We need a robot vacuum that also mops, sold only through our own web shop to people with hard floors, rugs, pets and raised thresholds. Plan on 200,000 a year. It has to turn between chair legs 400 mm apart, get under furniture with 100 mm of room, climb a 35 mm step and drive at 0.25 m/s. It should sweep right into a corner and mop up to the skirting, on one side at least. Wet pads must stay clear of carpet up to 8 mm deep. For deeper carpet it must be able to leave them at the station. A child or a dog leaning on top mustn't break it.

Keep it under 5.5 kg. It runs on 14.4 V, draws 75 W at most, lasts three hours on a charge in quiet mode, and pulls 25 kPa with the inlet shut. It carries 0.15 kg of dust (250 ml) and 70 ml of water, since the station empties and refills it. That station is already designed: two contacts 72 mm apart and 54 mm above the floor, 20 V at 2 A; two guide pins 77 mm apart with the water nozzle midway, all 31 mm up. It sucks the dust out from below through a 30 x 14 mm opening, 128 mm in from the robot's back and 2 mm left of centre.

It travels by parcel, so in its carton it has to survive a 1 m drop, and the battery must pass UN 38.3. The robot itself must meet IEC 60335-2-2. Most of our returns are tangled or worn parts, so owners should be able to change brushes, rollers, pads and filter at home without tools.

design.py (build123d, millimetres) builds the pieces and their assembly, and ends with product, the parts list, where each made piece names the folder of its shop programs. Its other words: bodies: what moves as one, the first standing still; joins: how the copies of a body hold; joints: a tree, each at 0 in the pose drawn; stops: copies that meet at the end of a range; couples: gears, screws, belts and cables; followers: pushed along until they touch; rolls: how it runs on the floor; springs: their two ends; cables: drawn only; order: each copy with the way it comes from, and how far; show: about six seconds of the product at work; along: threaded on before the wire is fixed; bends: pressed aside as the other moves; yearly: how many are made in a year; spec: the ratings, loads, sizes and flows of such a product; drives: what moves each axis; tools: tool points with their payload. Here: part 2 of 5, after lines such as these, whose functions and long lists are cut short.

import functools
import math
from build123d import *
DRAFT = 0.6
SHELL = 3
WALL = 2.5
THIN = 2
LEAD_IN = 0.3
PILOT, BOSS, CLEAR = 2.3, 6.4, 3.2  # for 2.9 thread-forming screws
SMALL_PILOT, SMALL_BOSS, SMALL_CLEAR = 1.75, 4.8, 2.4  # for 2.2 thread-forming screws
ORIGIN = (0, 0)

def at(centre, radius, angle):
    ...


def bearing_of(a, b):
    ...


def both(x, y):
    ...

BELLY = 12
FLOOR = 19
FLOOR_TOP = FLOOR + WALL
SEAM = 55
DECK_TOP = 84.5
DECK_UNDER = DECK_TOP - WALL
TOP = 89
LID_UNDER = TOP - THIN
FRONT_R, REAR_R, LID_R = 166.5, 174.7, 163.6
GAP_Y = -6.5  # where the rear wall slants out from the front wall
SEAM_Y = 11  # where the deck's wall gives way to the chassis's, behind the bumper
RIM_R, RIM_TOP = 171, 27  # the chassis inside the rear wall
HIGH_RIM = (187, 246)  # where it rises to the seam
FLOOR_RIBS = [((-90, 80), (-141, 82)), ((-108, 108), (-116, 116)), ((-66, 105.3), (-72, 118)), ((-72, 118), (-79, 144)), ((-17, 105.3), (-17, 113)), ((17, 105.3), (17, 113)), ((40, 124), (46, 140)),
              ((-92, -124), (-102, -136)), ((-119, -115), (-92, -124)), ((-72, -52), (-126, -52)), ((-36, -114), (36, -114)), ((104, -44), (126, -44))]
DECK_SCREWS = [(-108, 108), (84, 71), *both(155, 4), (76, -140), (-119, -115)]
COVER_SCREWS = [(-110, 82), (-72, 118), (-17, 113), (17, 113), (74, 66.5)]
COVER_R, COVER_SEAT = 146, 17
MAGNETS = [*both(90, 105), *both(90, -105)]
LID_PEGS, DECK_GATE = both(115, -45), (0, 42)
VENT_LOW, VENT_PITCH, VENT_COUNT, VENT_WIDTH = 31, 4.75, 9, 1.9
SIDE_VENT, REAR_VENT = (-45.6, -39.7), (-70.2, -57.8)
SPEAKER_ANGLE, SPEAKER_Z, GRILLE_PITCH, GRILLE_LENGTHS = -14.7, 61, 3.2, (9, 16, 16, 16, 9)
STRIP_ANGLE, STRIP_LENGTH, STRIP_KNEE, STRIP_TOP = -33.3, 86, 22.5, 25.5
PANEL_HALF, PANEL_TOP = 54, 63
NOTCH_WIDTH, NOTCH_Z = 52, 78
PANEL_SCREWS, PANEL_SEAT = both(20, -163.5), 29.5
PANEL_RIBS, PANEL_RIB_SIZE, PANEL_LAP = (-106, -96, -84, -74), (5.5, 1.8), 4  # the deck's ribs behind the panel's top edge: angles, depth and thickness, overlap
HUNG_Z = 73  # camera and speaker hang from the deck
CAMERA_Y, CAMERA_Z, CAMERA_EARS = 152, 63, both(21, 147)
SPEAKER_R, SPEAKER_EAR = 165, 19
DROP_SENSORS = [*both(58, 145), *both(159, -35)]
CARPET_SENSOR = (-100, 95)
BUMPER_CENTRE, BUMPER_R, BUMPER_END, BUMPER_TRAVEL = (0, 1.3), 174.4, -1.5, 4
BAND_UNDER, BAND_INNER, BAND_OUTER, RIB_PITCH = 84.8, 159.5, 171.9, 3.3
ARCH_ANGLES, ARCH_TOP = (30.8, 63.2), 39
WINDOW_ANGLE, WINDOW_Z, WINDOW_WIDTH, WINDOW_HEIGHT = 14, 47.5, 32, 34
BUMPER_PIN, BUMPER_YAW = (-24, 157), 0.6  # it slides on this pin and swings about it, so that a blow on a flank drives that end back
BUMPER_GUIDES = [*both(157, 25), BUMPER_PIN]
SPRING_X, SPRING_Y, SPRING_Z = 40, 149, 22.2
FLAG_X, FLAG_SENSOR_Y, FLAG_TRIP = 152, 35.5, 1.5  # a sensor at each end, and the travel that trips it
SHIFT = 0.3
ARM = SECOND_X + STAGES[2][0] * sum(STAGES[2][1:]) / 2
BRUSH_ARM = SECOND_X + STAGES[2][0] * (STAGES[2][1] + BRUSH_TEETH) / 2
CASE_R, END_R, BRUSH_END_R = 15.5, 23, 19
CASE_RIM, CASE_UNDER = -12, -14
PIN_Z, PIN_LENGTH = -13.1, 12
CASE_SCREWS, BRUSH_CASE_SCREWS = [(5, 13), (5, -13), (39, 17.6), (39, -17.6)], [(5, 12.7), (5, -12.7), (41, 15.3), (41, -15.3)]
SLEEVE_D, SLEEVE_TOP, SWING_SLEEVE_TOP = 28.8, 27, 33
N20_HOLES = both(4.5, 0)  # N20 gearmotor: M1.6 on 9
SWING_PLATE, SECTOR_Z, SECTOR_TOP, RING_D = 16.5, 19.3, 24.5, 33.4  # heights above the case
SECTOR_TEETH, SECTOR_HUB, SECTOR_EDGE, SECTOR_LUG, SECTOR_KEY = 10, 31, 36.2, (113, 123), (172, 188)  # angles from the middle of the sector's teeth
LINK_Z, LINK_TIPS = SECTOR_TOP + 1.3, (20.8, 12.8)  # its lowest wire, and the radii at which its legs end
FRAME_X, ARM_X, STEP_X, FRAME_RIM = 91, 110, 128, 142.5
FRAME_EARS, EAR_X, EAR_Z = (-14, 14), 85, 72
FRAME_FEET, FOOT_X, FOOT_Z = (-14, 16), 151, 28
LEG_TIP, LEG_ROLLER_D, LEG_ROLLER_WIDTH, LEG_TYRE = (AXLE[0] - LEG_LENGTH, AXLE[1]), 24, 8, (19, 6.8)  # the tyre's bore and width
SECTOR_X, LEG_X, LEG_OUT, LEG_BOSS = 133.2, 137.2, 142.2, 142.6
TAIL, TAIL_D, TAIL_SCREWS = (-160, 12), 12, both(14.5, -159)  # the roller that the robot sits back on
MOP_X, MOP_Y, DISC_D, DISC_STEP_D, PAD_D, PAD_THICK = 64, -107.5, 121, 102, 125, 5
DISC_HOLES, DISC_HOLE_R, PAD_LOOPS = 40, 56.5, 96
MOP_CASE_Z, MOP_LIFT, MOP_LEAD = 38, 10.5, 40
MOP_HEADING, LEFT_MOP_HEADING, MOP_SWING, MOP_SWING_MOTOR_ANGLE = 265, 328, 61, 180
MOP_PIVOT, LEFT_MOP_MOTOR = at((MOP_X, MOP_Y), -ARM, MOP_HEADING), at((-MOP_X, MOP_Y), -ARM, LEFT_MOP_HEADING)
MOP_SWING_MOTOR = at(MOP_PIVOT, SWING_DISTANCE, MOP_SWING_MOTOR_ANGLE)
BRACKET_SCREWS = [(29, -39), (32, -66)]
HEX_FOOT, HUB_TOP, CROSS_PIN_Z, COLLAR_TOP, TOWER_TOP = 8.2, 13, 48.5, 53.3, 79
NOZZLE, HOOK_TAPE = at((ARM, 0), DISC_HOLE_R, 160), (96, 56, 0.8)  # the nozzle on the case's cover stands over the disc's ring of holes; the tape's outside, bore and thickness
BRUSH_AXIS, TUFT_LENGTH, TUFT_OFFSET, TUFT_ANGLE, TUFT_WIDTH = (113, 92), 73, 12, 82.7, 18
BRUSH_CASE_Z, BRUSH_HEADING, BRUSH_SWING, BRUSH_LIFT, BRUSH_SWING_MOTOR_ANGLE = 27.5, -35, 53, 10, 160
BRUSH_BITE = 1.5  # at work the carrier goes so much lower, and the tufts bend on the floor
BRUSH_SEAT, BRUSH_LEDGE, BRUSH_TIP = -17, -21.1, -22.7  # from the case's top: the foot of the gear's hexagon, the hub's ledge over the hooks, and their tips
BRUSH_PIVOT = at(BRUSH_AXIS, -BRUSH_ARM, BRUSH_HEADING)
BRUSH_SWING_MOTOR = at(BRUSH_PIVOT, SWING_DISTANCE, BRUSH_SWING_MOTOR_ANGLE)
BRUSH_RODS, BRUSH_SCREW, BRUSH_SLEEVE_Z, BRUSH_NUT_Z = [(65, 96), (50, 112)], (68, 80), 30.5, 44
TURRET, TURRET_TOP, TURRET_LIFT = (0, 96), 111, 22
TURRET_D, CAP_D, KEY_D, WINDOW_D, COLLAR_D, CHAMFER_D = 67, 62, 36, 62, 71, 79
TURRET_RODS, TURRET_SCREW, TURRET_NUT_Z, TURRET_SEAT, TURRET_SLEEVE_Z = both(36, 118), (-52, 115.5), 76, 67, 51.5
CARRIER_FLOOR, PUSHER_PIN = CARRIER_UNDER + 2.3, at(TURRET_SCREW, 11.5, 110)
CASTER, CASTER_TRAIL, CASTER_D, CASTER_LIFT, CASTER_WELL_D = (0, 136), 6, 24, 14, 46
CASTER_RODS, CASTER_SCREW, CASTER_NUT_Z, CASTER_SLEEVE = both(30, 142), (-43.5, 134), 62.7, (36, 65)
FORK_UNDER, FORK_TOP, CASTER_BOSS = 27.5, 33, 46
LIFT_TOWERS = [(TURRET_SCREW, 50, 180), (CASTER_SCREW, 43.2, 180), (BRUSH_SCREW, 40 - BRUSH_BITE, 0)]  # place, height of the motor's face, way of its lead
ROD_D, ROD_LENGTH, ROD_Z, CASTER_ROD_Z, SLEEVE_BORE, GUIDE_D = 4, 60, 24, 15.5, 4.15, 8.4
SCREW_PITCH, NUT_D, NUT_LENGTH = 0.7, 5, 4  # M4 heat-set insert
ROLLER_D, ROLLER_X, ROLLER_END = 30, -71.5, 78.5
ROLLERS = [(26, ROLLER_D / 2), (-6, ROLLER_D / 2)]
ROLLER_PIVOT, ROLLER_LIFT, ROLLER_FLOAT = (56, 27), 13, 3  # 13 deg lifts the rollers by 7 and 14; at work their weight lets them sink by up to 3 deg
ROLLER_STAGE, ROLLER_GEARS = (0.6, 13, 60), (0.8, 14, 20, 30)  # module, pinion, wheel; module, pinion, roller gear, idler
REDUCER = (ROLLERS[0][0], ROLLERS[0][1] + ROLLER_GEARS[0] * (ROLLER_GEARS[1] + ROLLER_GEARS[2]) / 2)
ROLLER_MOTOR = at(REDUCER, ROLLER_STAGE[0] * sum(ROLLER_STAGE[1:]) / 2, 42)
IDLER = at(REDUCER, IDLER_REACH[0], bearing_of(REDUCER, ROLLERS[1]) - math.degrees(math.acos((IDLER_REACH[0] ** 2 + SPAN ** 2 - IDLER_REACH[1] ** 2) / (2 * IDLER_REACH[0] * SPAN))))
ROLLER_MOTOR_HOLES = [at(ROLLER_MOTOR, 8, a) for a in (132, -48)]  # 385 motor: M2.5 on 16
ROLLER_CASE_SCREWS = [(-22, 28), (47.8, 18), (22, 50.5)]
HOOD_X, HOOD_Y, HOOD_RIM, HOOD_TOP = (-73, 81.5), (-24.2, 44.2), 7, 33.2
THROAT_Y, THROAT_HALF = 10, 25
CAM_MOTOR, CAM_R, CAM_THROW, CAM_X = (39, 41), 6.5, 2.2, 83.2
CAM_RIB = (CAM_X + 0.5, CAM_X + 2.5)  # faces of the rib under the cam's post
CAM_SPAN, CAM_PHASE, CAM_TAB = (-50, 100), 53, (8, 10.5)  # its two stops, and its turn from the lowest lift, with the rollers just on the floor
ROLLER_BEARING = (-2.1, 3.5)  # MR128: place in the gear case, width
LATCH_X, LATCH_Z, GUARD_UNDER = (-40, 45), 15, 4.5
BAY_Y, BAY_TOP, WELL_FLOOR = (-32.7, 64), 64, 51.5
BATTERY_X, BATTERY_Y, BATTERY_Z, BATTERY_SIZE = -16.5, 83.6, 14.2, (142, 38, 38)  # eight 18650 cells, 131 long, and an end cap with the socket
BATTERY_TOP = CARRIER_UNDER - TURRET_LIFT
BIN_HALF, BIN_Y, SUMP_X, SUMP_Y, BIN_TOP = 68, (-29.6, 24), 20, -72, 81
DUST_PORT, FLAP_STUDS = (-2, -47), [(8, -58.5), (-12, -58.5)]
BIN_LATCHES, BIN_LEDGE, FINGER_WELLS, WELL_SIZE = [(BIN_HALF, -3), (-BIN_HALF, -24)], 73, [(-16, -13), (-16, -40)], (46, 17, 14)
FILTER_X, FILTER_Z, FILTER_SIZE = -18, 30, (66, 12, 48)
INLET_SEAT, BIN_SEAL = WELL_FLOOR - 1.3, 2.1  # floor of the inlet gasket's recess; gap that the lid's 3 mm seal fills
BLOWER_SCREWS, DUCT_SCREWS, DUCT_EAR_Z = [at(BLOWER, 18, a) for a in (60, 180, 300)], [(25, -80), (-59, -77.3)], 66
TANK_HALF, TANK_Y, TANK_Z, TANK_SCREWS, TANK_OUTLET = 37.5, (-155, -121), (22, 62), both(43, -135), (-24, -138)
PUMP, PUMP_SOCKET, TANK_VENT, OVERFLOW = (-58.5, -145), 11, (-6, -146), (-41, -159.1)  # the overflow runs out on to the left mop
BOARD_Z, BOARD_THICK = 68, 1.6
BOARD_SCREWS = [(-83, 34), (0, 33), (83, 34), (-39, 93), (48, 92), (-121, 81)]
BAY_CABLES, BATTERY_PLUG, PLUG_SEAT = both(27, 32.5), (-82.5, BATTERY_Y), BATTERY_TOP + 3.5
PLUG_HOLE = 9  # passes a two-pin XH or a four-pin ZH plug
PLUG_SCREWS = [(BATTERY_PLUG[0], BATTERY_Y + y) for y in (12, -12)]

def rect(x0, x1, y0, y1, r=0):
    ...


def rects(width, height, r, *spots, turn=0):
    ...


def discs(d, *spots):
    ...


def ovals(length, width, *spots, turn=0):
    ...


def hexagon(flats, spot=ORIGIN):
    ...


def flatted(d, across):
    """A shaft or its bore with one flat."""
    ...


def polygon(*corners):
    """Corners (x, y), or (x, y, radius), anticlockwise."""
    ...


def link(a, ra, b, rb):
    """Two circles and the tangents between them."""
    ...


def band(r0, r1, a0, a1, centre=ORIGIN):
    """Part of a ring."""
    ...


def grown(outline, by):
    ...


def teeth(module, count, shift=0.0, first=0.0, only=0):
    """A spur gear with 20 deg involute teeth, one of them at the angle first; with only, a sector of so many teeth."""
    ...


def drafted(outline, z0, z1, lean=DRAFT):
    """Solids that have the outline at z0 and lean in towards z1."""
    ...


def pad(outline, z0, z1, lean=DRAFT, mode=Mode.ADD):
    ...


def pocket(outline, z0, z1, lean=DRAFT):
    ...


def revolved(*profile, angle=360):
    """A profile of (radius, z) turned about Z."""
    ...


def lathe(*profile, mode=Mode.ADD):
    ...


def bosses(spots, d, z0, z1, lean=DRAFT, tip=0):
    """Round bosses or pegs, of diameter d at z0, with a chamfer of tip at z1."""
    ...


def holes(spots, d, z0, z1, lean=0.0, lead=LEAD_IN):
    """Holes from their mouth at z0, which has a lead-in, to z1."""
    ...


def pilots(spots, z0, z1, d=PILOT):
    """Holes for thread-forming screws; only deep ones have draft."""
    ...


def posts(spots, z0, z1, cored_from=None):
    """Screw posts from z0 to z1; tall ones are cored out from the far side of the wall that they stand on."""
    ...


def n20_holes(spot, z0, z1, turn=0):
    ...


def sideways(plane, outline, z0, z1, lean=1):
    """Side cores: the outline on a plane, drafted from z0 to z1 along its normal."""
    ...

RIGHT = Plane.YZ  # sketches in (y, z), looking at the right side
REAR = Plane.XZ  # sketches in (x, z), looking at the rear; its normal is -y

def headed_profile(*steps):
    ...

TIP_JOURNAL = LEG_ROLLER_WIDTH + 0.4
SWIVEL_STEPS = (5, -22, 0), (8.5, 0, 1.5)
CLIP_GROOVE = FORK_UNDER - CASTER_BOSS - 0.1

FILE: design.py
def make_mop_disc():
    rim, step = DISC_D / 2, DISC_STEP_D / 2
    with BuildPart() as disc:
        lathe((0, PAD_THICK), (rim, PAD_THICK), (rim - 0.1, 6.6), (rim - 0.8, 7.2), (step + 0.2, 7.2), (step, 7.7), (8, 7.7), (5.6, 9), (5.5, HUB_TOP), (0, HUB_TOP))
        with PolarLocations(DISC_HOLE_R, DISC_HOLES):
            pocket(polygon((-1.8, -2, 0.5), (1.8, -4.2, 0.5), (1.8, 2, 0.5), (-1.8, 4.2, 0.5)), 7.2, 6.1, 3)
            pocket(rect(0.7, 1.5, -2.4, 1.4), 6.1, PAD_THICK, 0)  # water runs through to the pad
        pocket(hexagon(5.2), HUB_TOP, HEX_FOOT, 0.5)
        holes([ORIGIN], 5.1, HEX_FOOT, HEX_FOOT - 2, lead=0)  # seat of the magnet
        pocket(discs(HOOK_TAPE[0] + 0.6) - discs(HOOK_TAPE[1] - 0.6), PAD_THICK, PAD_THICK + HOOK_TAPE[2], 3)  # for the hook tape
    return disc.part


def make_hook_tape():
    """Self-adhesive. The pad's loop backing clings to it, and peels off for washing."""
    with BuildPart() as tape:
        pad(discs(HOOK_TAPE[0]) - discs(HOOK_TAPE[1]), 0, HOOK_TAPE[2], 0)
    return tape.part


def pad_edge():
    """Corners of the pad's edge, each with its radius."""
    return [(*at(ORIGIN, PAD_D / 2 + (-1.8 if k % 2 else 0.5), k * 180 / PAD_LOOPS), 0.6 if k % 2 else 1.2) for k in range(2 * PAD_LOOPS)]


def make_mop_pad():
    with BuildPart() as mop:
        with BuildSketch() as cloth:
            Polygon(*(corner[:2] for corner in pad_edge()), align=None)
            for inner, (*_, radius) in enumerate(pad_edge()[:2]):
                fillet([v for v in cloth.vertices() if abs(v.center().length - math.hypot(*pad_edge()[inner][:2])) < 0.01], radius)
            Circle(12, mode=Mode.SUBTRACT)
        extrude(amount=PAD_THICK)
    return mop.part


def swing_bearing(outline, z, motor, motor_angle, pivot, swing):
    """A plate with the ring in which an arm's sleeve and sector turn, the sector's stop, and the face for the swing motor; z is the case's top."""
    plate, sector = z + SWING_PLATE, motor_angle - swing / 2
    stop = sector + SECTOR_EDGE + swing, sector + SECTOR_LUG[0]
    pad(outline + discs(RING_D, pivot) + link(pivot, 11, motor, 8) + band(15, LINK_TIPS[0], stop[0] - 2, stop[1] + 2, pivot), plate, plate + WALL)
    bosses([pivot], RING_D - 0.1, plate, z + 0.2)
    holes([pivot], SLEEVE_D + 0.25, z + 0.2, plate + WALL, DRAFT)
    pad(discs(RING_D - 0.1, pivot) - discs(SECTOR_HUB + 0.25, pivot), plate + WALL, z + SECTOR_Z + 1.2)
    pad(band(RING_D / 2 + 0.4, LINK_TIPS[0] - 0.3, *stop, pivot), plate + WALL, z + SECTOR_TOP - 0.5)
    n20_holes(motor, plate, plate + WALL, motor_angle + 90)
    holes([at(motor, x, motor_angle + 90) for x, _ in N20_HOLES], 3.5, plate + WALL, plate + THIN, lead=0)


def make_mop_bracket():
    with BuildPart() as bracket:
        swing_bearing(link(MOP_SWING_MOTOR, 7, BRACKET_SCREWS[0], 4.2) + link(at(MOP_PIVOT, 12, 215), 9, BRACKET_SCREWS[1], 4.5), MOP_CASE_Z, MOP_SWING_MOTOR, MOP_SWING_MOTOR_ANGLE, MOP_PIVOT, MOP_SWING)
        holes(BRACKET_SCREWS, CLEAR, MOP_CASE_Z + SWING_PLATE, MOP_CASE_Z + SWING_PLATE + WALL, lead=0)
    return bracket.part


# ---------------------------------------------------------------- Side brush
def bores(spots, mouth, far):
    """Bores for guide rods, narrowest at far."""
    holes(spots, SLEEVE_BORE + 2 * abs(far - mouth) * math.tan(math.radians(0.5)), mouth, far, 0.5)


def guides(spots, root, end, far):
    """Sleeves from root to end, bored through to far for their rods."""
    bosses(spots, GUIDE_D, root, end)
    bores(spots, end, far)


def nut_seat(spot, mouth, far):
    """A hole for the lead screw's heat-set nut, and clearance from there to far."""
    floor = mouth + math.copysign(NUT_LENGTH, far - mouth)
    holes([spot], NUT_D, mouth, floor, lead=0)
    holes([spot], 4.5, floor, far, lead=0)


def make_brush_carrier():
    plate = BRUSH_CASE_Z + SWING_PLATE
    with BuildPart() as carrier:
        swing_bearing(link(BRUSH_PIVOT, 11, BRUSH_RODS[0], 5.5) + link(BRUSH_RODS[0], 5.5, BRUSH_SCREW, 5.2) + link(BRUSH_PIVOT, 10, BRUSH_RODS[1], 4.6), BRUSH_CASE_Z, BRUSH_SWING_MOTOR, BRUSH_SWING_MOTOR_ANGLE, BRUSH_PIVOT, BRUSH_SWING)
        guides(BRUSH_RODS, plate, BRUSH_SLEEVE_Z, plate + WALL)
        bosses([BRUSH_SCREW], 9.4, plate + WALL, BRUSH_NUT_Z + 5)
        nut_seat(BRUSH_SCREW, BRUSH_NUT_Z, BRUSH_NUT_Z + 5)
    return carrier.part


def make_brush_hub():
    end, ledge = BRUSH_CASE_Z + BRUSH_SEAT, BRUSH_CASE_Z + BRUSH_LEDGE
    with BuildPart() as hub:
        lathe((2.4, 4.5), (4.5, 4.5), (4.8, 8.6), (12.9, 8.2), (13.2, 4.5), (15, 4.5), (14.6, 9), (13, 10.2), (4.5, 10.8), (4.4, 13), (0, 13), (0, ledge), (2.35, ledge))
        with PolarLocations(0, 3):
            pad(rect(-4, 5, TUFT_OFFSET - 4.2, TUFT_OFFSET + 3) & discs(28), 8.8, 4.5)
            pocket(rect(-2, 13, TUFT_OFFSET - 1.55, TUFT_OFFSET + 1.55) + rect(2, 13, TUFT_OFFSET, TUFT_OFFSET + 5) + rect(-2, 0.1, TUFT_OFFSET - 2.8, TUFT_OFFSET), 4.5, 7.3)
        pocket(hexagon(4.2), 13, end, 0.5)
        holes([ORIGIN], 3.6, ledge, end, lead=0)
    return hub.part


def make_tuft():
    """Nylon bristles that fan out and sink to the floor from a bonded root."""
    count, root = 9, 11
    section = lambda x, y, z, w, h: Wire.make_polygon([(x, y - w / 2, z - h / 2), (x, y + w / 2, z - h / 2), (x, y + w / 2, z + h / 2), (x, y - w / 2, z + h / 2)])
    with BuildPart() as tuft:
        add(Solid.make_loft([section(x, 0, z, w, h) for x, z, w, h in ((-1.9, 6.05, 3, 2.4), (root, 6.05, 3, 2.4), (42, 3.1, 5.6, 1.6))], ruled=True))
        pad(rect(-1.9, 0, -2.7, 0), 4.85, 7.25, 0)  # the fused end, which the hub holds against a pull
        for k in range(count):
            side = k / (count - 1) - 0.5
            add(Solid.make_loft([section(x, side * spread, z, w, h) for x, spread, z, w, h in ((41, 4.7, 3.15, 0.5, 1.2), (57, 9, 1.7, 0.95, 1.1), (TUFT_LENGTH, TUFT_WIDTH - 1.8, 0.5, 1.8, 0.9))]))
    return tuft.part


# ---------------------------------------------------------------- Caster
def make_caster_carrier():
    (low, high), rod = CASTER_SLEEVE, CASTER_RODS[1]
    with BuildPart() as carrier:
        pad(link(CASTER_SCREW, 1.9, rod, 1.9), low, high - 0.1)
        pocket(discs(40, CASTER_SCREW) - discs(9.4, rod), low, CASTER_NUT_Z - 1.2)
        pad(link(CASTER_SCREW, 5, at(rod, 8.6, bearing_of(rod, CASTER_SCREW)), 3), CASTER_NUT_Z - 1.2, CASTER_NUT_Z + NUT_LENGTH)
        pad(link(CASTER, 7.5, CASTER_RODS[0], 4.4) + link(CASTER, 7.5, rod, 4.4), low, low + WALL)
        pad(link(CASTER, 1.1, CASTER_RODS[0], 1.1) + link(CASTER, 1.1, rod, 1.1), low + WALL, CASTER_BOSS - 1)
        bosses([CASTER], 10.4, low + WALL, CASTER_BOSS)
        bosses([CASTER], 10, low, FORK_TOP)
        holes([CASTER], 5.35, FORK_TOP, CASTER_BOSS, 0.5)
        bosses(CASTER_RODS, GUIDE_D, low + WALL, high)
        bores(CASTER_RODS, low, high)
        nut_seat(CASTER_SCREW, CASTER_NUT_Z + NUT_LENGTH, CASTER_NUT_Z - 1.2)
    return carrier.part


def fork_blank():
    with BuildPart() as fork:
        lathe((0, FORK_UNDER), (14, FORK_UNDER), (17.6, 25), (19, 20), (19.1, 16.5), (21, 16.5), (20.9, 20.4), (19.3, 26.2), (14.7, 29.8), (4.8, 29.8), (4.7, FORK_TOP), (0, FORK_TOP))
        for side in (1, -1):
            pad(rect(side * 7.3, side * 11, -CASTER_TRAIL - 4.5, 3), FORK_UNDER + 0.5, 9)
        holes([ORIGIN], 4.96, FORK_UNDER, FORK_TOP)
    return fork.part


def fork_pins(side):
    return sideways(RIGHT, discs(2.98, (-CASTER_TRAIL, CASTER_D / 2)), side * 12.5, side * 7, 0)


def make_caster_fork():
    with BuildPart() as fork:
        add(fork_blank())
        add(fork_pins(1) + fork_pins(-1), mode=Mode.SUBTRACT)
    return fork.part


def make_caster_wheel():
    half = [(1.6, 7.2), (3.6, 7.2), (3.8, 1.2), (8.9, 1.2), (9.1, 6.5), (10.6, 6.5), (11.6, 3.4)]
    with BuildPart() as wheel:
        lathe(*half, (CASTER_D / 2, 0), *((r, -z) for r, z in reversed(half)))
    return wheel.part


def make_swivel_pin():
    with BuildPart() as pin:
        lathe(*headed_profile(*SWIVEL_STEPS))
        pocket(discs(7) - discs(4), CLIP_GROOVE, CLIP_GROOVE - 0.75, 0)  # for a DIN 6799 clip
    return pin.part


# ---------------------------------------------------------------- Rollers
GEAR_SIDE = Plane((HOOD_X[0], 0, 0), x_dir=(0, 1, 0), z_dir=(1, 0, 0))  # the gear case lies below z = 0 of this plane
INNER_LAYER, OUTER_LAYER, ROLLER_CASE_RIM, HOOD_SCREW_SEAT = (-6.3, -2.3), (-9.9, -6.7), -10.3, -11.5
IDLER_PIN = (INNER_LAYER[0] - 0.1, 8)  # place, length
CAM_POST_TOP = CAM_MOTOR[1] - CAM_R + CAM_THROW * math.cos(math.radians(CAM_PHASE))


def hood_arch(inset):
    solid = drafted(rect(HOOD_X[0] - 5 - inset, HOOD_X[1] - inset, HOOD_Y[0] + inset, HOOD_Y[1] - inset), HOOD_RIM, HOOD_TOP - inset)[0]
    return solid.fillet(17.6 - inset, solid.edges().filter_by(Axis.X).group_by(Axis.Z)[-1])


@functools.cache
def hood_blank():
    (left, right), (rear, front) = HOOD_X, HOOD_Y
    with BuildPart() as hood:
        add(hood_arch(0))
        for y0, y1, top in ((rear - 0.9, rear + 5.5, 31), (front - 1, front + 6.6, 21)):  # flanges for the gear case
            pad(rect(left - 5, left + 5.2, y0, y1), HOOD_RIM, top)
        pad(rect(right - THIN, right, CAM_MOTOR[0] - 11, CAM_MOTOR[0] + 11), HOOD_RIM, 49)  # carries the lift motor; the cam's tab stops on its two shoulders
        add(sideways(RIGHT, rects(24, 20, 0, (CAM_MOTOR[0], CAM_MOTOR[1] + 10)) - discs(2 * CAM_TAB[0] - 1, CAM_MOTOR), right - 3, right + 1, 0), mode=Mode.SUBTRACT)
        pad(rect(right - 3, right, front + 0.5, ROLLER_PIVOT[0] + 4.3), HOOD_RIM, 31.5)
        add(hood_arch(THIN), mode=Mode.SUBTRACT)
        add(sideways(RIGHT, polygon((front + 2.6, HOOD_RIM), (64, HOOD_RIM), (64, 27.5)), -90, 90, 0), mode=Mode.SUBTRACT)
        pocket(rect(left - 10, left, rear - 5, front + 10), 0, 40, 0)
        pocket(rect(left - 1, left + 3, IDLER[0] - 3, IDLER[0] + 3), HOOD_TOP - 3, IDLER[1] + 3.1)  # clears the idler's boss
        for y, z in ROLLERS:
            pad(rect(right - 1, right + 5, y - 7.2, y + 7.2), HOOD_RIM, z + 7)
            pocket(rect(right - 1.2, right + 3.1, y - 5.2, y + 5.2), HOOD_RIM, z + 5)
            pocket(rect(right - 3, right, y - 3, y + 3), HOOD_RIM, z + 3)
        for x in LATCH_X:
            pad(rect(x - 5, x + 5, rear - 0.9, rear + 1), HOOD_RIM, LATCH_Z)
            pad(rect(x - 5, x + 5, front - 1, front + 0.9), HOOD_RIM, LATCH_Z)
        pad(rects(2 * THROAT_HALF + 3.4, 15.4, 6, (0, THROAT_Y)), HOOD_TOP - 1.5, HOOD_TOP + 3.2)  # collar for the bellows, with a lead-in
        chamfer(hood.edges(Select.LAST).group_by(Axis.Z)[-1], 0.5)
        pocket(rects(2 * THROAT_HALF, 12, 4.4, (0, THROAT_Y)), HOOD_TOP - 4, HOOD_TOP + 3.2)
    return hood.part


def hood_pins(side):
    if side < 0:
        return sideways(RIGHT, discs(SMALL_PILOT, *ROLLER_CASE_SCREWS[:2]), HOOD_X[0] - 2, HOOD_X[0] + 5.2, 0)
    face = discs(4.3, CAM_MOTOR) + discs(1.8, *(at(CAM_MOTOR, x, 0) for x, _ in N20_HOLES))
    return sideways(RIGHT, face, HOOD_X[1] + 9, HOOD_X[1] - THIN - 0.3, 0)


def pivot_journal(root, way):
    """A cored stub from root outward, on which the roller unit floats in the bay's side wall."""
    shoulder = way * (FRAME_X - WALL - 0.5) - (HOOD_X[0] if way < 0 else 0)
    end = shoulder + way * 2.6
    return revolved((0, root), (3.6, root), (3.5, shoulder), (2.5, shoulder), (2.47, end - way * 0.3), (2.2, end), (1.2, end), (1.1, root + way * 1.5), (0, root + way * 1.5)).moved(Pos(*ROLLER_PIVOT))


def make_roller_hood():
    with BuildPart() as hood:
        add(hood_blank())
        add(pivot_journal(HOOD_X[1] - 1, 1).moved(RIGHT.location))
        add(hood_pins(1) + hood_pins(-1), mode=Mode.SUBTRACT)
    return hood.part


def roller_case_outline():
    return polygon((-25, GUARD_UNDER, 3), (44, GUARD_UNDER, 3), (60.2, 23, 4), (60.2, 31, 4), (53.5, 58, 12.5), (19.5, 53.6, 5), (-25, 32.5, 3))


def make_roller_case():
    with BuildPart() as case:
        pad(roller_case_outline(), ROLLER_CASE_RIM, 0)
        pocket(grown(roller_case_outline(), -1.6), ROLLER_CASE_RIM, -THIN)
        bosses(ROLLER_CASE_SCREWS, SMALL_BOSS, -THIN, ROLLER_CASE_RIM)
        holes(ROLLER_CASE_SCREWS[:2], SMALL_CLEAR + 0.15, ROLLER_CASE_RIM, 0, DRAFT, 0)
        pilots(ROLLER_CASE_SCREWS[2:], ROLLER_CASE_RIM, 0, SMALL_PILOT)
        bosses(ROLLERS, 15, 0, 1.2)
        holes(ROLLERS, 12.04, -THIN, 1.2)  # bonded seats of sealed MR128 bearings, which keep the dust out and the grease in
        bosses([REDUCER], 4.6, 0, 1.2)
        bosses([REDUCER], 4.6, -THIN, INNER_LAYER[1] + 0.15)  # takes the reducer's end play
        holes([REDUCER], 1.98, INNER_LAYER[1] + 0.15, 0.3, lead=0.2)
        bosses([IDLER], 6, 0, sum(IDLER_PIN) + 0.9)
        holes([IDLER], 2.97, -THIN, sum(IDLER_PIN), lead=0.2)  # blind: the pin is caught between its floor and the reducer's wheel
        holes([ROLLER_MOTOR], 10.2, 0, -THIN)  # pilot of the 385 motor
        holes(ROLLER_MOTOR_HOLES, 2.7, 0, -THIN, lead=0)
    return case.part


def make_roller_cover():
    face = ROLLER_CASE_RIM - 1.8
    with BuildPart() as cover:
        pad(roller_case_outline(), ROLLER_CASE_RIM, face)
        add(pivot_journal(face + 0.5, -1))
        holes(ROLLER_CASE_SCREWS, SMALL_CLEAR, face, ROLLER_CASE_RIM, lead=0)
        holes(ROLLER_CASE_SCREWS[:2], 4.5, face, HOOD_SCREW_SEAT, lead=0)
        bosses([REDUCER], 4.6, face, face - 0.9)
        holes([REDUCER], 2.05, ROLLER_CASE_RIM, 0.2 - PIN_LENGTH, lead=0.2)
        pad(discs(7, ROLLERS[1]) - discs(4, ROLLERS[1]), ROLLER_CASE_RIM, INNER_LAYER[0] - 0.3)
        bosses([at(IDLER, 10, bearing_of(REDUCER, IDLER) + a) for a in (-45, 20)], 3, ROLLER_CASE_RIM, INNER_LAYER[0] - 0.3)  # keep the idler on its pin
    return cover.part


def make_roller_pinion():
    with BuildPart() as pinion:
        pad(teeth(*ROLLER_STAGE[:2], SHIFT) - discs(2.24), OUTER_LAYER[0], OUTER_LAYER[1] + 1, 0)
    return pinion.part


def make_roller_reducer():
    with BuildPart() as gear:
        pad(teeth(ROLLER_STAGE[0], ROLLER_STAGE[2], -SHIFT), *OUTER_LAYER, 0)
        pad(teeth(*ROLLER_GEARS[:2], 0.2), OUTER_LAYER[1], INNER_LAYER[1], 0)
        pocket(discs(30) - discs(9), OUTER_LAYER[0], OUTER_LAYER[0] + 1.3, 3)
        holes([ORIGIN], 2.15, OUTER_LAYER[0], INNER_LAYER[1])
    return gear.part


def make_roller_idler():
    with BuildPart() as gear:
        pad(teeth(ROLLER_GEARS[0], ROLLER_GEARS[3], -0.2), *INNER_LAYER, 0)
        pocket(discs(17.5) - discs(7), INNER_LAYER[0], INNER_LAYER[0] + 2, 3)
        holes([ORIGIN], 3.15, *INNER_LAYER)
    return gear.part


def make_roller_gear():
    with BuildPart() as gear:
        pad(teeth(ROLLER_GEARS[0], ROLLER_GEARS[2], -0.2), *INNER_LAYER, 0)
        bosses([ORIGIN], 9.4, INNER_LAYER[1], ROLLER_BEARING[0])
        bosses([ORIGIN], 8.06, ROLLER_BEARING[0], sum(ROLLER_BEARING), 0, 0.2)
        pad(rects(5.6, 5.6, 0.9), sum(ROLLER_BEARING), 2.4, 0)
        pad(rects(5.6, 5.6, 0.9), 2.4, 7.5, 7)  # crowned, so that the roller tilts out of the hood on it once the guard is off
        holes([ORIGIN], 2.6, INNER_LAYER[0], 6, DRAFT, 0)
    return gear.part


ROLLER_LENGTH = ROLLER_END - ROLLER_X
TUBE_D, TUBE_WALL, FIN_BORE, PLUG_FLANGE, LIP_SIZE = 16, 1, 15.6, 4, (3.6, 4)

def make_roller_tube():
    with BuildPart() as tube:
        pad(discs(TUBE_D) - discs(TUBE_D - 2 * TUBE_WALL), PLUG_FLANGE, ROLLER_LENGTH - PLUG_FLANGE, 0)
    return tube.part


def roller_plug():
    bosses([ORIGIN], 18, PLUG_FLANGE, 0, 3)  # keeps hair from the bearing
    bosses([ORIGIN], TUBE_D - 2 * TUBE_WALL - 0.06, PLUG_FLANGE, 6.8, 0)
    bosses([ORIGIN], TUBE_D - 2 * TUBE_WALL - 0.06, 6.8, 9, 8)


def make_drive_plug():
    with BuildPart() as plug:
        roller_plug()
        pocket(rects(5.75, 5.75, 0.5), 0, 7, 0.5)
    return plug.part


def make_idle_plug():
    with BuildPart() as plug:
        roller_plug()
        holes([ORIGIN], 10, 9, 2.5, DRAFT, 0)
        bosses([ORIGIN], 4.05, 0, -5.8, 0.5, LEAD_IN)
    return plug.part


def finned_sleeve(count, thick, twist, bore):
    section = discs(TUBE_D + 3) + [rects(ROLLER_D / 2 - 8.6, thick, 0, at(ORIGIN, ROLLER_D / 4 + 4.25, k * 360 / count), turn=k * 360 / count) for k in range(count)]
    with BuildPart() as sleeve:
        add(Solid.extrude_linear_with_rotation(section.face().moved(Pos(0, 0, PLUG_FLANGE)), (0, 0, PLUG_FLANGE), (0, 0, ROLLER_LENGTH - 2 * PLUG_FLANGE), twist))
        holes([ORIGIN], bore, 0, ROLLER_LENGTH, lead=0)
    return sleeve.part


def make_fin_sleeve():
    return finned_sleeve(5, 1.3, 50, FIN_BORE)


def make_bristle_sleeve():
    return finned_sleeve(4, 2.4, -150, TUBE_D + 0.1)


def make_roller_bush():
    with BuildPart() as bush:
        pad(rects(10, 10, 1.5) - discs(4.1), 0, 4, 0)
    return bush.part


def make_roller_guard():
    (left, right), (rear, front) = HOOD_X, HOOD_Y
    with BuildPart() as guard:
        pad(polygon((left + 0.5, rear - 2.6, 3), (right + 5, rear - 2.6, 3), (right + 5, 35, 2), (right + 0.5, 35), (right + 0.5, front + 2.6, 3), (left + 0.5, front + 2.6, 3)), HOOD_RIM, GUARD_UNDER, 10)
        for y, z in ROLLERS:
            pocket(rect(ROLLER_X + 2.5, ROLLER_END + 0.6, y - 13.5, y + 13.5, 2), HOOD_RIM, GUARD_UNDER, 20)
            pocket(rect(left - 1, ROLLER_X + 5, y - 10, y + 10), HOOD_RIM, 5.7, 30)
            pad(rect(right - 0.8, right + 2.6, y - 4.6, y + 4.6), HOOD_RIM, z - 5.05)  # holds the bush in
        for wall, way, ramp in ((rear, -1, 0.75), (front, 1, 0)):  # the front hooks are square; the rear catches let go at 45 deg, and the guard swings out
            ledge = LATCH_Z + 0.1 - ramp / 3
            barb = [(1.2, HOOD_RIM), (2.5, HOOD_RIM), (2.3, LATCH_Z + 3.5), (1.3, LATCH_Z + 3.5), (0.31, ledge + ramp + 0.4), (0.3, ledge + ramp), (1.05, ledge)]
            for x in LATCH_X:
                pocket(rect(x - 4.6, x + 4.6, wall - way * 0.3, wall + way * 1.2), GUARD_UNDER, HOOD_RIM, 0)
                add(Solid.extrude(Face(Wire.make_polygon([(x - 5, wall + way * out, z) for out, z in barb])), (10, 0, 0)) & drafted(rects(8, 20, 0, (x, wall)), HOOD_RIM, 30, 1)[0])
    return guard.part


def make_guard_lip():
    with BuildPart() as lip:
        pad(rect(ROLLER_X + 2, ROLLER_END, -LIP_SIZE[0] / 2, LIP_SIZE[0] / 2), 0, LIP_SIZE[1], 0)
    return lip.part


def make_lift_cam():
    """An eccentric with a tab, which stops it where the rollers float and, near its dead centre, where they are up."""
    tab = CAM_SPAN[1], 180 + CAM_SPAN[0]
    with BuildPart() as cam:
        pad(discs(2 * CAM_R, at(ORIGIN, CAM_THROW, 90 - CAM_PHASE)) + band(3, CAM_TAB[1], *tab) - flatted(2.94, 2.45), 0, 3, 0)
        pad(band(*CAM_TAB, *tab), 0, -3, 0)
    return cam.part


def make_bellows():
    """Three steps that fold into each other as the hood rises. On the bench the lowest is stretched over the hood's collar and bonded there;
    the flange is self-adhesive, and sticks to the bay's roof as the roller unit goes in."""
    top, wall, steps = WELL_FLOOR - WALL, 0.7, [(0, HOOD_TOP), (3.4, HOOD_TOP + 5), (6.8, HOOD_TOP + 10)]
    ring = lambda out: rects(2 * THROAT_HALF + 3.6 + 2 * out, 15.6 + 2 * out, 6.1 + out)
    with BuildPart() as bellows:
        for out, z in steps:
            pad(ring(out + wall), top, z, 1)
        pad(ring(9.1), top, top - 1.2, 1)
        for out, z in steps:
            pocket(ring(out), top, z + (wall if out else -1), 1)
    return bellows.part


# ---------------------------------------------------------------- Chassis
def plan(front_r, rear_r, corner=5):
    """The body from above: the smaller front circle, a 45 deg slant on each side, the rear circle."""
    inner = (math.sqrt(front_r ** 2 - GAP_Y ** 2), GAP_Y)
    reach = sum(inner) / 2 + math.sqrt(rear_r ** 2 / 2 - sum(inner) ** 2 / 4)
    outer = (reach, sum(inner) - reach)
    flip = lambda p: (-p[0], p[1])
    with BuildSketch() as sketch:
        with BuildLine():
            ThreePointArc(inner, (0, front_r), flip(inner))
            Line(flip(inner), flip(outer))
            ThreePointArc(flip(outer), (0, -rear_r), outer)
            Line(outer, inner)
        make_face()
        fillet(sketch.vertices().group_by(Axis.Y)[0], corner)
    return sketch.sketch


def bin_outline(out=0.0):
    (rear, front), half, r = BIN_Y, BIN_HALF + out, max(5 + out, 0.5)
    return polygon((-half, SUMP_Y - out, r), (SUMP_X + out, SUMP_Y - out, r), (SUMP_X + out, rear - out, 5 - out), (half, rear - out, r), (half, front + out, r), (-half, front + out, r))


def sump_outline(out=0.0):
    return rect(-BIN_HALF + 0.5 - out, SUMP_X - 0.5 + out, SUMP_Y + 0.15 - out, BAY_Y[0] - 0.6 + out, 5 + out)


def inlet_outline(out):
    return rects(2 * THROAT_HALF + 6 + 2 * out, 18 + 2 * out, 7 + out, (0, THROAT_Y))


def battery_outline(out):
    return rects(BATTERY_SIZE[0] + 2 * out, BATTERY_SIZE[1] + 2 * out, 1 + out, (BATTERY_X, BATTERY_Y))


def brush_sweep(out):
    """What the side brush's arm passes over."""
    ends = [at(BRUSH_PIVOT, BRUSH_ARM, BRUSH_HEADING + a) for a in (0, BRUSH_SWING)]
    arms = [link(BRUSH_PIVOT, CASE_R + out, end, BRUSH_END_R + out) for end in ends]
    return arms[0] + arms[1] + band(20, BRUSH_ARM + BRUSH_END_R + out - 0.2, BRUSH_HEADING, BRUSH_HEADING + BRUSH_SWING, BRUSH_PIVOT)


def tangent(spot):
    return bearing_of(ORIGIN, spot) + 90


LEFT_MOP_SCREWS = [at(at(LEFT_MOP_MOTOR, x, LEFT_MOP_HEADING), y, LEFT_MOP_HEADING + 90) for x, y in CASE_SCREWS[2:]]
SENSOR_ANGLES = (WINDOW_ANGLE - 4.5, WINDOW_ANGLE + 4.5)
SENSOR_Z = (WINDOW_Z - 14, WINDOW_Z + 13)


def chassis_tub():
    floor = (discs(2 * FRONT_R) & rect(-200, 200, SEAM_Y + 0.4, 200)) + plan(FRONT_R - 4.8, RIM_R, 4)
    pad(floor, FLOOR, SEAM - 0.1)
    pocket((discs(2 * (FRONT_R - SHELL)) & rect(-200, 200, SEAM_Y + 3, 200)) + plan(FRONT_R - 8.3, RIM_R - WALL, 3), SEAM, FLOOR_TOP)
    pocket(rect(-200, 200, -200, SEAM_Y + 1) - band(150, 175, *HIGH_RIM), SEAM, RIM_TOP)
    pocket(band(150, 180, *SENSOR_ANGLES), SEAM, SENSOR_Z[0])
    pocket(rect(-PANEL_HALF + 4, PANEL_HALF - 4, -180, -158), RIM_TOP, FLOOR_TOP)


def chassis_bays():
    rear, front = BAY_Y
    pad(rect(-FRAME_X + 0.1, FRAME_X - 0.1, rear, front, 4), FLOOR_TOP, BAY_TOP)
    pad(polygon((-BIN_HALF - 3.3, SUMP_Y - 3.3, 8), (SUMP_X + 3.3, SUMP_Y - 3.3, 8), (SUMP_X + 3.3, rear + 2), (-BIN_HALF - 3.3, rear + 2)), FLOOR_TOP, BAY_TOP)
    pad(battery_outline(3.1), FLOOR_TOP, BATTERY_TOP)
    pocket(rect(-FRAME_X + WALL, FRAME_X - WALL, rear + WALL, front - WALL, 1.5), FLOOR, BAY_TOP - WALL)
    pad(polygon((-BIN_HALF - 3, rear + 1.2), (BIN_HALF + 3, rear + 1.2), (BIN_HALF + 3, BIN_Y[1] + 3, 8), (-BIN_HALF - 3, BIN_Y[1] + 3, 8)), BAY_TOP - 1, WELL_FLOOR - WALL)
    pocket(bin_outline(0.6), BAY_TOP, WELL_FLOOR)
    pocket(sump_outline(0.4), WELL_FLOOR, FLOOR_TOP)
    pocket(battery_outline(0.7), FLOOR, BATTERY_TOP - WALL)
    pocket(rect(FILTER_X - 35.5, FILTER_X + 35.5, SUMP_Y - 6, SUMP_Y + 2), BAY_TOP, 27.5)  # the fan duct stands here
    pocket(inlet_outline(0), WELL_FLOOR - WALL, WELL_FLOOR)
    pocket(inlet_outline(4.2), WELL_FLOOR, INLET_SEAT)
    pocket(rects(44, 29, 3, (DUST_PORT[0], DUST_PORT[1] - 3)), FLOOR, FLOOR_TOP + 0.01)
    pocket(rects(6, 5.3, 0, *both(FRAME_X - 1.5, ROLLER_PIVOT[0])), FLOOR, ROLLER_PIVOT[1] + 2.6)
    holes(BAY_CABLES, PLUG_HOLE, BAY_TOP, BAY_TOP - WALL, lead=0.5)
    pocket(rects(6.3, 16.3, 0.5, BATTERY_PLUG), BATTERY_TOP - WALL, BATTERY_TOP)
    bosses(PLUG_SCREWS, SMALL_BOSS, BATTERY_TOP, PLUG_SEAT)
    pilots(PLUG_SCREWS, PLUG_SEAT, BATTERY_TOP - WALL, SMALL_PILOT)


def chassis_openings():
    for side in (1, -1):
        wheel = rect(side * (FRAME_X + WALL), side * FRAME_RIM, -38, 62, 2) + rect(side * (STEP_X + WALL), side * FRAME_RIM, -58, 0, 2)
        leg = rect(side * (LEG_X - 0.8), side * (LEG_BOSS + TIP_JOURNAL + 1.9), LEG_TIP[0] - 11.5, -46.5, 3)
        pocket(wheel + leg, FLOOR, FLOOR_TOP)
    pocket(brush_sweep(1.5) + link(BRUSH_PIVOT, 9, BRUSH_SWING_MOTOR, 8.6), FLOOR, ARCH_TOP)
    holes([CASTER], CASTER_WELL_D, FLOOR, FLOOR_TOP)
    swing = (MOP_HEADING, MOP_HEADING + MOP_SWING)
    pocket(band(ARM - 7, ARM + 7, *swing, MOP_PIVOT) + discs(14, *(at(MOP_PIVOT, ARM, a) for a in swing), (-MOP_X, MOP_Y)), FLOOR, FLOOR_TOP, 0)
    reach, way = math.hypot(*NOZZLE), bearing_of(ORIGIN, NOZZLE)
    spouts = [*(at(MOP_PIVOT, reach, way + a) for a in swing), at(LEFT_MOP_MOTOR, reach, way + LEFT_MOP_HEADING)]
    pocket(band(reach - WALL, reach + WALL, *(way + a for a in swing), MOP_PIVOT) + discs(2 * WALL, *spouts), FLOOR, FLOOR_TOP, 0)


def chassis_mounts():
    for spot, face, way in LIFT_TOWERS:
        pad(rects(17, 15, 2.5, spot), FLOOR_TOP, face + THIN)
        pocket(rects(13.2, 11.2, 0.6, spot), FLOOR, face)
        pocket(rects(5, 3, 0, at(spot, 7.5, way)), FLOOR, 31)
        n20_holes(spot, face, face + THIN)
    for spots, top in ((TURRET_RODS, TURRET_SLEEVE_Z - TURRET_LIFT - 0.5), (BRUSH_RODS, BRUSH_SLEEVE_Z - BRUSH_BITE)):
        bosses(spots, GUIDE_D, FLOOR_TOP, top)
        holes(spots, ROD_D - 0.03, top, ROD_Z)
    bosses(CASTER_RODS, GUIDE_D, FLOOR, 14.3)
    bosses(CASTER_RODS, GUIDE_D, FLOOR_TOP, CASTER_SLEEVE[0] - CASTER_LIFT)
    holes(CASTER_RODS, ROD_D - 0.03, CASTER_SLEEVE[0] - CASTER_LIFT, CASTER_ROD_Z)
    bosses([MOP_PIVOT, LEFT_MOP_MOTOR], 12.6, FLOOR_TOP, MOP_CASE_Z + CASE_UNDER - 0.5)
    holes([MOP_PIVOT, LEFT_MOP_MOTOR], 8.2, MOP_CASE_Z + CASE_UNDER - 0.5, FLOOR)
    bosses(TAIL_SCREWS, SMALL_BOSS, FLOOR_TOP, 25.5)
    pilots(TAIL_SCREWS, FLOOR, 24.3, SMALL_PILOT)
    bosses(LEFT_MOP_SCREWS, 8, FLOOR_TOP, MOP_CASE_Z + CASE_UNDER)
    holes(LEFT_MOP_SCREWS, 4.8, FLOOR, FLOOR_TOP, lead=0)
    holes(LEFT_MOP_SCREWS, SMALL_CLEAR, FLOOR_TOP, MOP_CASE_Z + CASE_UNDER, lead=0)
    bosses(DECK_SCREWS, 10.6, FLOOR_TOP, SEAM)
    holes(DECK_SCREWS, 7, FLOOR, SEAM - WALL, DRAFT)
    holes(DECK_SCREWS, CLEAR, SEAM - WALL, SEAM, lead=0)
    posts([(s * EAR_X, y) for s in (1, -1) for y in FRAME_EARS], BAY_TOP, EAR_Z)
    posts([(s * FOOT_X, y) for s in (1, -1) for y in FRAME_FEET], FLOOR_TOP, FOOT_Z)
    posts(PANEL_SCREWS, FLOOR_TOP, PANEL_SEAT)
    posts(BRACKET_SCREWS, FLOOR_TOP, MOP_CASE_Z + SWING_PLATE, FLOOR)
    posts(DUCT_SCREWS, FLOOR_TOP, DUCT_EAR_Z, FLOOR)
    posts(TANK_SCREWS, FLOOR_TOP, TANK_Z[1], FLOOR)
    for spot in BUMPER_GUIDES[:2]:  # webs to the wall
        pad(link(spot, 1, at(spot, 4.6, bearing_of(ORIGIN, spot)), 1), FLOOR_TOP, 28)
    bosses(COVER_SCREWS + BUMPER_GUIDES, BOSS, FLOOR_TOP, 28.5)
    pilots(COVER_SCREWS + BUMPER_GUIDES, FLOOR, 27.3)
    for spots, root, d in ((BOARD_SCREWS[:3], BAY_TOP, 5), (BOARD_SCREWS[3:5], BATTERY_TOP, 5), (BOARD_SCREWS[5:], FLOOR_TOP, 7)):
        bosses(spots, d, root, BOARD_Z)
        pilots(spots, BOARD_Z, BOARD_Z - 6, SMALL_PILOT)
    holes(BOARD_SCREWS[5:], 3.8, FLOOR, BOARD_Z - 8, DRAFT, 0)


def chassis_fittings():
    for a, b in FLOOR_RIBS:
        pad(link(a, 0.9, b, 0.9), FLOOR_TOP, 28)
    for spot in DROP_SENSORS[2:]:  # the rear sockets join the wall
        pad(rects(13, 3, 0, at(spot, 5.6, bearing_of(ORIGIN, spot)), turn=tangent(spot)), FLOOR_TOP, 24.1)
    for spot in DROP_SENSORS:
        pad(rects(17, 10, 1.5, spot, turn=tangent(spot)), FLOOR_TOP, 24.4)
        pocket(rects(14.1, 7.1, 0, spot, turn=tangent(spot)), 24.4, FLOOR_TOP, 0)
        pocket(rects(12, 5, 1, spot, turn=tangent(spot)), FLOOR, FLOOR_TOP)
    bosses([CARPET_SENSOR], 16, FLOOR_TOP, 24.4)
    holes([CARPET_SENSOR], 12.15, 24.4, FLOOR)
    for x, y in both(FLAG_X, FLAG_SENSOR_Y):
        pocket(rect(x - 2.6, x + 2.6, y + 2.8, 80) + rect(x - 4.5, x + 4.5, 58, 69), FLOOR, 32)  # the flag's slot, which leaves blunt ends on the wall
        bosses([(x - 4.5, y), (x + 4.5, y)], 1.9, FLOOR_TOP, FLOOR_TOP + 2.4, 0, 0.2)
    for x, y in both(SPRING_X, SPRING_Y):
        pad(rect(x - 5.3, x + 5.3, y - THIN, y + 14) & discs(2 * FRONT_R - 2), FLOOR_TOP, SPRING_Z + 5.2)
        pocket(rect(x - 3.3, x + 3.3, y - 0.03, y + 20), FLOOR, SPRING_Z + 3.2)
    bosses([PUMP], 26.6, FLOOR_TOP, FLOOR_TOP + PUMP_SOCKET)
    holes([PUMP], 23.1, FLOOR_TOP + PUMP_SOCKET, FLOOR_TOP, 0.5, 0.5)
    bosses([OVERFLOW], 3.4, FLOOR_TOP, 27.5, 2, LEAD_IN)
    holes([OVERFLOW], 1.4, FLOOR, 27.5, DRAFT, 0)


def make_chassis():
    with BuildPart() as chassis:
        chassis_tub()
        chassis_bays()
        chassis_openings()
        chassis_fittings()
        chassis_mounts()
    return chassis.part


def cover_outline(inset):
    rear = [(-140, 63), (-FRAME_X + 0.3, 63), (-FRAME_X + 0.3, 60), (-67, 60), (-67, 49), (75, 49), (75, 60), (104, 60)]
    whole = discs(2 * (COVER_R - inset)) & grown(polygon(*rear, (104, 160), (-140, 160)), -inset - 0.01)
    whole -= link(BRUSH_PIVOT, CASE_R + 1.5 + inset, BRUSH_AXIS, BRUSH_END_R + 1.5 + inset) + rect(38 - inset, 200, 113 - inset, 200)
    return whole - discs(CASTER_WELL_D + 2 * inset, CASTER) - rect(-36 - inset, 60, CASTER[1] - 6 - inset, 200)


def make_bottom_cover():
    top, saddles = BELLY + THIN, both(FRAME_X - 1.5, ROLLER_PIVOT[0])
    with BuildPart() as cover:
        pad(cover_outline(0) + rect(CAM_X - 0.6, FRAME_X - 0.3, 35.6, 62, 0.5) + rect(-FRAME_X + 0.3, -FRAME_X + 3.2, 52.8, 62), top, BELLY, 3)
        pad(cover_outline(0.3), top, FLOOR)
        pocket(cover_outline(2), FLOOR, top)
        bosses(COVER_SCREWS, 11.2, top, FLOOR, 4)
        holes(COVER_SCREWS, 7, BELLY, COVER_SEAT, 4)
        holes(COVER_SCREWS, CLEAR, COVER_SEAT, FLOOR, lead=0)
        holes([CARPET_SENSOR], 13, BELLY, top)
        pad(rect(CAM_X - 0.2, CAM_X + 3.2, 36, 46.5), top, CAM_POST_TOP)  # the roller unit's cam bears on this post
        pad(rect(*CAM_RIB, 45, 61), top, ROLLER_PIVOT[1] - 4)
        pad(rect(*CAM_RIB, 61, 87) + rect(FRAME_X - 2.3, FRAME_X - 0.6, 40, 83) + discs(12, DECK_SCREWS[1]), top, FLOOR)  # ribs take the post's load to the screw and the front rim
        pocket(discs(8.5, DECK_SCREWS[1]), FLOOR, top)
        holes([DECK_SCREWS[1]], 7.5, BELLY, top)  # the deck's screw goes in through here
        pad(rects(2.1, 4.9, 0, *saddles), top, ROLLER_PIVOT[1] - 2.55)  # saddles under its journals
    return cover.part


# ---------------------------------------------------------------- Deck, lid and bumper
SPEAKER_EARS = [at(at(ORIGIN, SPEAKER_R - 1, SPEAKER_ANGLE), y, SPEAKER_ANGLE + 90) for y in (SPEAKER_EAR, -SPEAKER_EAR)]


def panel_outline(out):
    return polygon((-PANEL_HALF - out, FLOOR - (2 if out > 0 else 0)), (PANEL_HALF + out, FLOOR - (2 if out > 0 else 0)), (PANEL_HALF - 0.6 + out, PANEL_TOP + out, 6 + out), (-PANEL_HALF + 0.6 - out, PANEL_TOP + out, 6 + out))


def rear_wall(out, inner):
    """The rear wall's shape between its outer face moved by out and its inner face moved by inner."""
    lean = (DECK_TOP - FLOOR) * math.tan(math.radians(DRAFT))
    return revolved((REAR_R - WALL + inner, FLOOR), (REAR_R + out, FLOOR), (REAR_R + out - lean, DECK_TOP), (REAR_R - WALL + inner - lean, DECK_TOP), angle=178).rotate(Axis.Z, 181)


def strip_notch(inset):
    """The skirt strip's outline, about +x. Its ends rise, then slope up to its top edge."""
    half = STRIP_LENGTH / 2 - inset
    side = [(half, FLOOR), (half - 0.6, STRIP_KNEE - inset), (half - 8, STRIP_TOP - inset)]
    return sideways(RIGHT, polygon(*side, *((-y, z) for y, z in reversed(side))), 163, 180, 0)[0]


def panel_rib():
    """About +x. Its foot has a lead-in, so that it slides in behind the rear panel as the deck goes on."""
    (depth, thick), face = PANEL_RIB_SIZE, REAR_R - SHELL + 0.1
    rib = drafted(rect(face - depth, face, -thick / 2, thick / 2), DECK_UNDER, PANEL_TOP - PANEL_LAP)[0]
    return rib.chamfer(1, None, rib.edges().group_by(Axis.Z)[0].sort_by(Axis.X)[-1:])


@functools.cache
def deck_blank():
    with BuildPart() as deck:
        pad(plan(FRONT_R, REAR_R), FLOOR, DECK_TOP)
        pocket(grown(plan(FRONT_R, REAR_R), -SHELL), FLOOR, DECK_UNDER)
        pocket(rect(-200, 200, SEAM_Y, 200), FLOOR, SEAM)
        pocket(band(150, 180, *SENSOR_ANGLES), SEAM, SENSOR_Z[1])
        pocket(rect(-32, 32, 155, 180), SEAM, CAMERA_Z + 9)  # for the camera
        add(strip_notch(0).rotate(Axis.Z, STRIP_ANGLE), mode=Mode.SUBTRACT)
        add(sideways(REAR, panel_outline(0.2), 180, 155, 0), mode=Mode.SUBTRACT)
        add([panel_rib().rotate(Axis.Z, angle) for angle in PANEL_RIBS])
        pad(rect(-NOTCH_WIDTH / 2 - THIN, NOTCH_WIDTH / 2 + THIN, -180, -163.5) & discs(2 * REAR_R - 3), DECK_UNDER, NOTCH_Z - THIN)
        pocket(rect(-NOTCH_WIDTH / 2, NOTCH_WIDTH / 2, -190, -165.5, 3), DECK_TOP, NOTCH_Z)  # for a finger to lift the lid
        holes([TURRET], TURRET_D + 1, DECK_UNDER, DECK_TOP)
        pad(bin_outline(3.1) + rects(10.6, 18.6, 3, *BIN_LATCHES), DECK_UNDER, BAY_TOP + 0.2)  # the bin's well and all below
        pocket(bin_outline(0.9) + rects(6.6, 14.4, 1, *BIN_LATCHES), DECK_TOP, BAY_TOP)
        pocket(rect(FILTER_X - 48, FILTER_X + 39, SUMP_Y - 6, SUMP_Y + 2), BAY_TOP, 78.5)
        posts(DECK_SCREWS, DECK_UNDER, SEAM, DECK_TOP)
        bosses(CAMERA_EARS + SPEAKER_EARS, SMALL_BOSS + 0.2, DECK_UNDER, HUNG_Z)
        pilots(CAMERA_EARS + SPEAKER_EARS, HUNG_Z, DECK_UNDER, SMALL_PILOT)
        bosses([*TURRET_RODS, *BRUSH_RODS, DECK_GATE], 7.4, DECK_TOP, DECK_TOP + 1.1)  # caps over the rods, and the pad for the sprue
        brush_stop = BRUSH_CASE_Z + SWING_PLATE + WALL + BRUSH_LIFT
        for spots, end, foot in ((CASTER_RODS, CASTER_SLEEVE[1], CASTER_ROD_Z), (BRUSH_RODS[:1], brush_stop, ROD_Z), (BRUSH_RODS[1:] + TURRET_RODS, DECK_UNDER, ROD_Z)):
            if end < DECK_UNDER:
                bosses(spots, 8, DECK_UNDER, end)  # sockets that end the lifts' travel
            bores(spots, end, foot + ROD_LENGTH + 0.3)  # blind, so that the rods are held at both ends
        holes(CASTER_RODS, 4.3, DECK_TOP, CASTER_ROD_Z + ROD_LENGTH + 2.3, DRAFT, 0)
        bosses([PUSHER_PIN], 4.3, DECK_UNDER, CARRIER_FLOOR - TURRET_LIFT - 1.5, tip=0.8)  # keeps the turret's pusher from turning
        bosses(MAGNETS, 10, DECK_UNDER, DECK_UNDER - 1)
        holes(MAGNETS, 6.15, DECK_TOP, DECK_TOP - 2)
        holes(LID_PEGS, 4.3, DECK_TOP, DECK_UNDER)
    return deck.part


def vent_slots(ends):
    return ovals(abs(ends[1] - ends[0]), VENT_WIDTH, *((sum(ends) / 2, VENT_LOW + k * VENT_PITCH) for k in range(VENT_COUNT)))


def deck_pins():
    """The side cores for the speaker's grille, the side vent and the rear vent."""
    across = lambda angles, axis: [at(ORIGIN, REAR_R - 0.5, a)[axis] for a in angles]
    grille = Sketch() + [ovals(length, 1.5, (across([SPEAKER_ANGLE], 1)[0], SPEAKER_Z + (k - 2) * GRILLE_PITCH)) for k, length in enumerate(GRILLE_LENGTHS)]
    room = revolved((0, 0), (REAR_R - WALL - 1.5, 0), (REAR_R - WALL - 1.5, TOP), (0, TOP))
    fields = sideways(RIGHT, grille, 173, 161), sideways(RIGHT, vent_slots(across(SIDE_VENT, 1)), 137, 114, 0.5), sideways(REAR, vent_slots(across(REAR_VENT, 0)), 166.5, 141, 0.5)
    return [[pin - room for pin in field] for field in fields]


def make_deck():
    with BuildPart() as deck:
        add(deck_blank())
        add([pin for field in deck_pins() for pin in field], mode=Mode.SUBTRACT)
    return deck.part


def make_lid():
    edge = REAR_R - 0.4
    with BuildPart() as lid:
        lathe((0, TOP - SHELL), (BAND_INNER - 8, TOP - SHELL), (BAND_INNER - 5, LID_UNDER), (LID_R - 0.2, LID_UNDER), (edge - 2.1, 85.4), (edge - 2, BAND_UNDER), (edge + 2, BAND_UNDER), (edge + 2, LID_UNDER - 0.4), (LID_R + 0.2, TOP), (0, TOP))
        pad(discs(2 * LID_R) + (plan(FRONT_R, edge) & polygon((-200, -200), (200, -200), (200, -40), (160, 0), (-160, 0), (-200, -40))), BAND_UNDER, TOP + 1, mode=Mode.INTERSECT)
        bosses([TURRET], COLLAR_D + 1.5, TOP - SHELL, DECK_TOP + 0.2)
        with Locations(TURRET):
            lathe((0, DECK_TOP), (TURRET_D / 2 + 0.6, DECK_TOP), (TURRET_D / 2 + 0.65, LID_UNDER), (COLLAR_D / 2, LID_UNDER), (CHAMFER_D / 2, TOP), (0, TOP), mode=Mode.SUBTRACT)
        bosses(MAGNETS, 9, LID_UNDER, DECK_TOP)
        holes(MAGNETS, 6.15, DECK_TOP, DECK_TOP + 2)
        bosses(LID_PEGS, 4.1, LID_UNDER, DECK_UNDER, tip=0.6)
        holes(LID_PEGS, 1.8, DECK_UNDER, LID_UNDER - 0.5, DRAFT, 0)
        pad(band(140, 141.2, -160, -20) + band(140, 141.2, -10, 66) + band(140, 141.2, 114, 190) - discs(12, *MAGNETS), LID_UNDER, DECK_TOP + 0.2)  # stiffening ribs
    return lid.part


BUSH_D = 5.9
BUMPER_SWAY = (BUMPER_PIN[1] - BUMPER_GUIDES[0][1]) * math.radians(BUMPER_YAW) + 0.02  # how far its ends move sideways


def spring_pad(x):
    """Where the bumper's wall takes a spring."""
    return math.sqrt((BUMPER_R - 4.2) ** 2 - (abs(x) + 3.5) ** 2) + BUMPER_CENTRE[1]
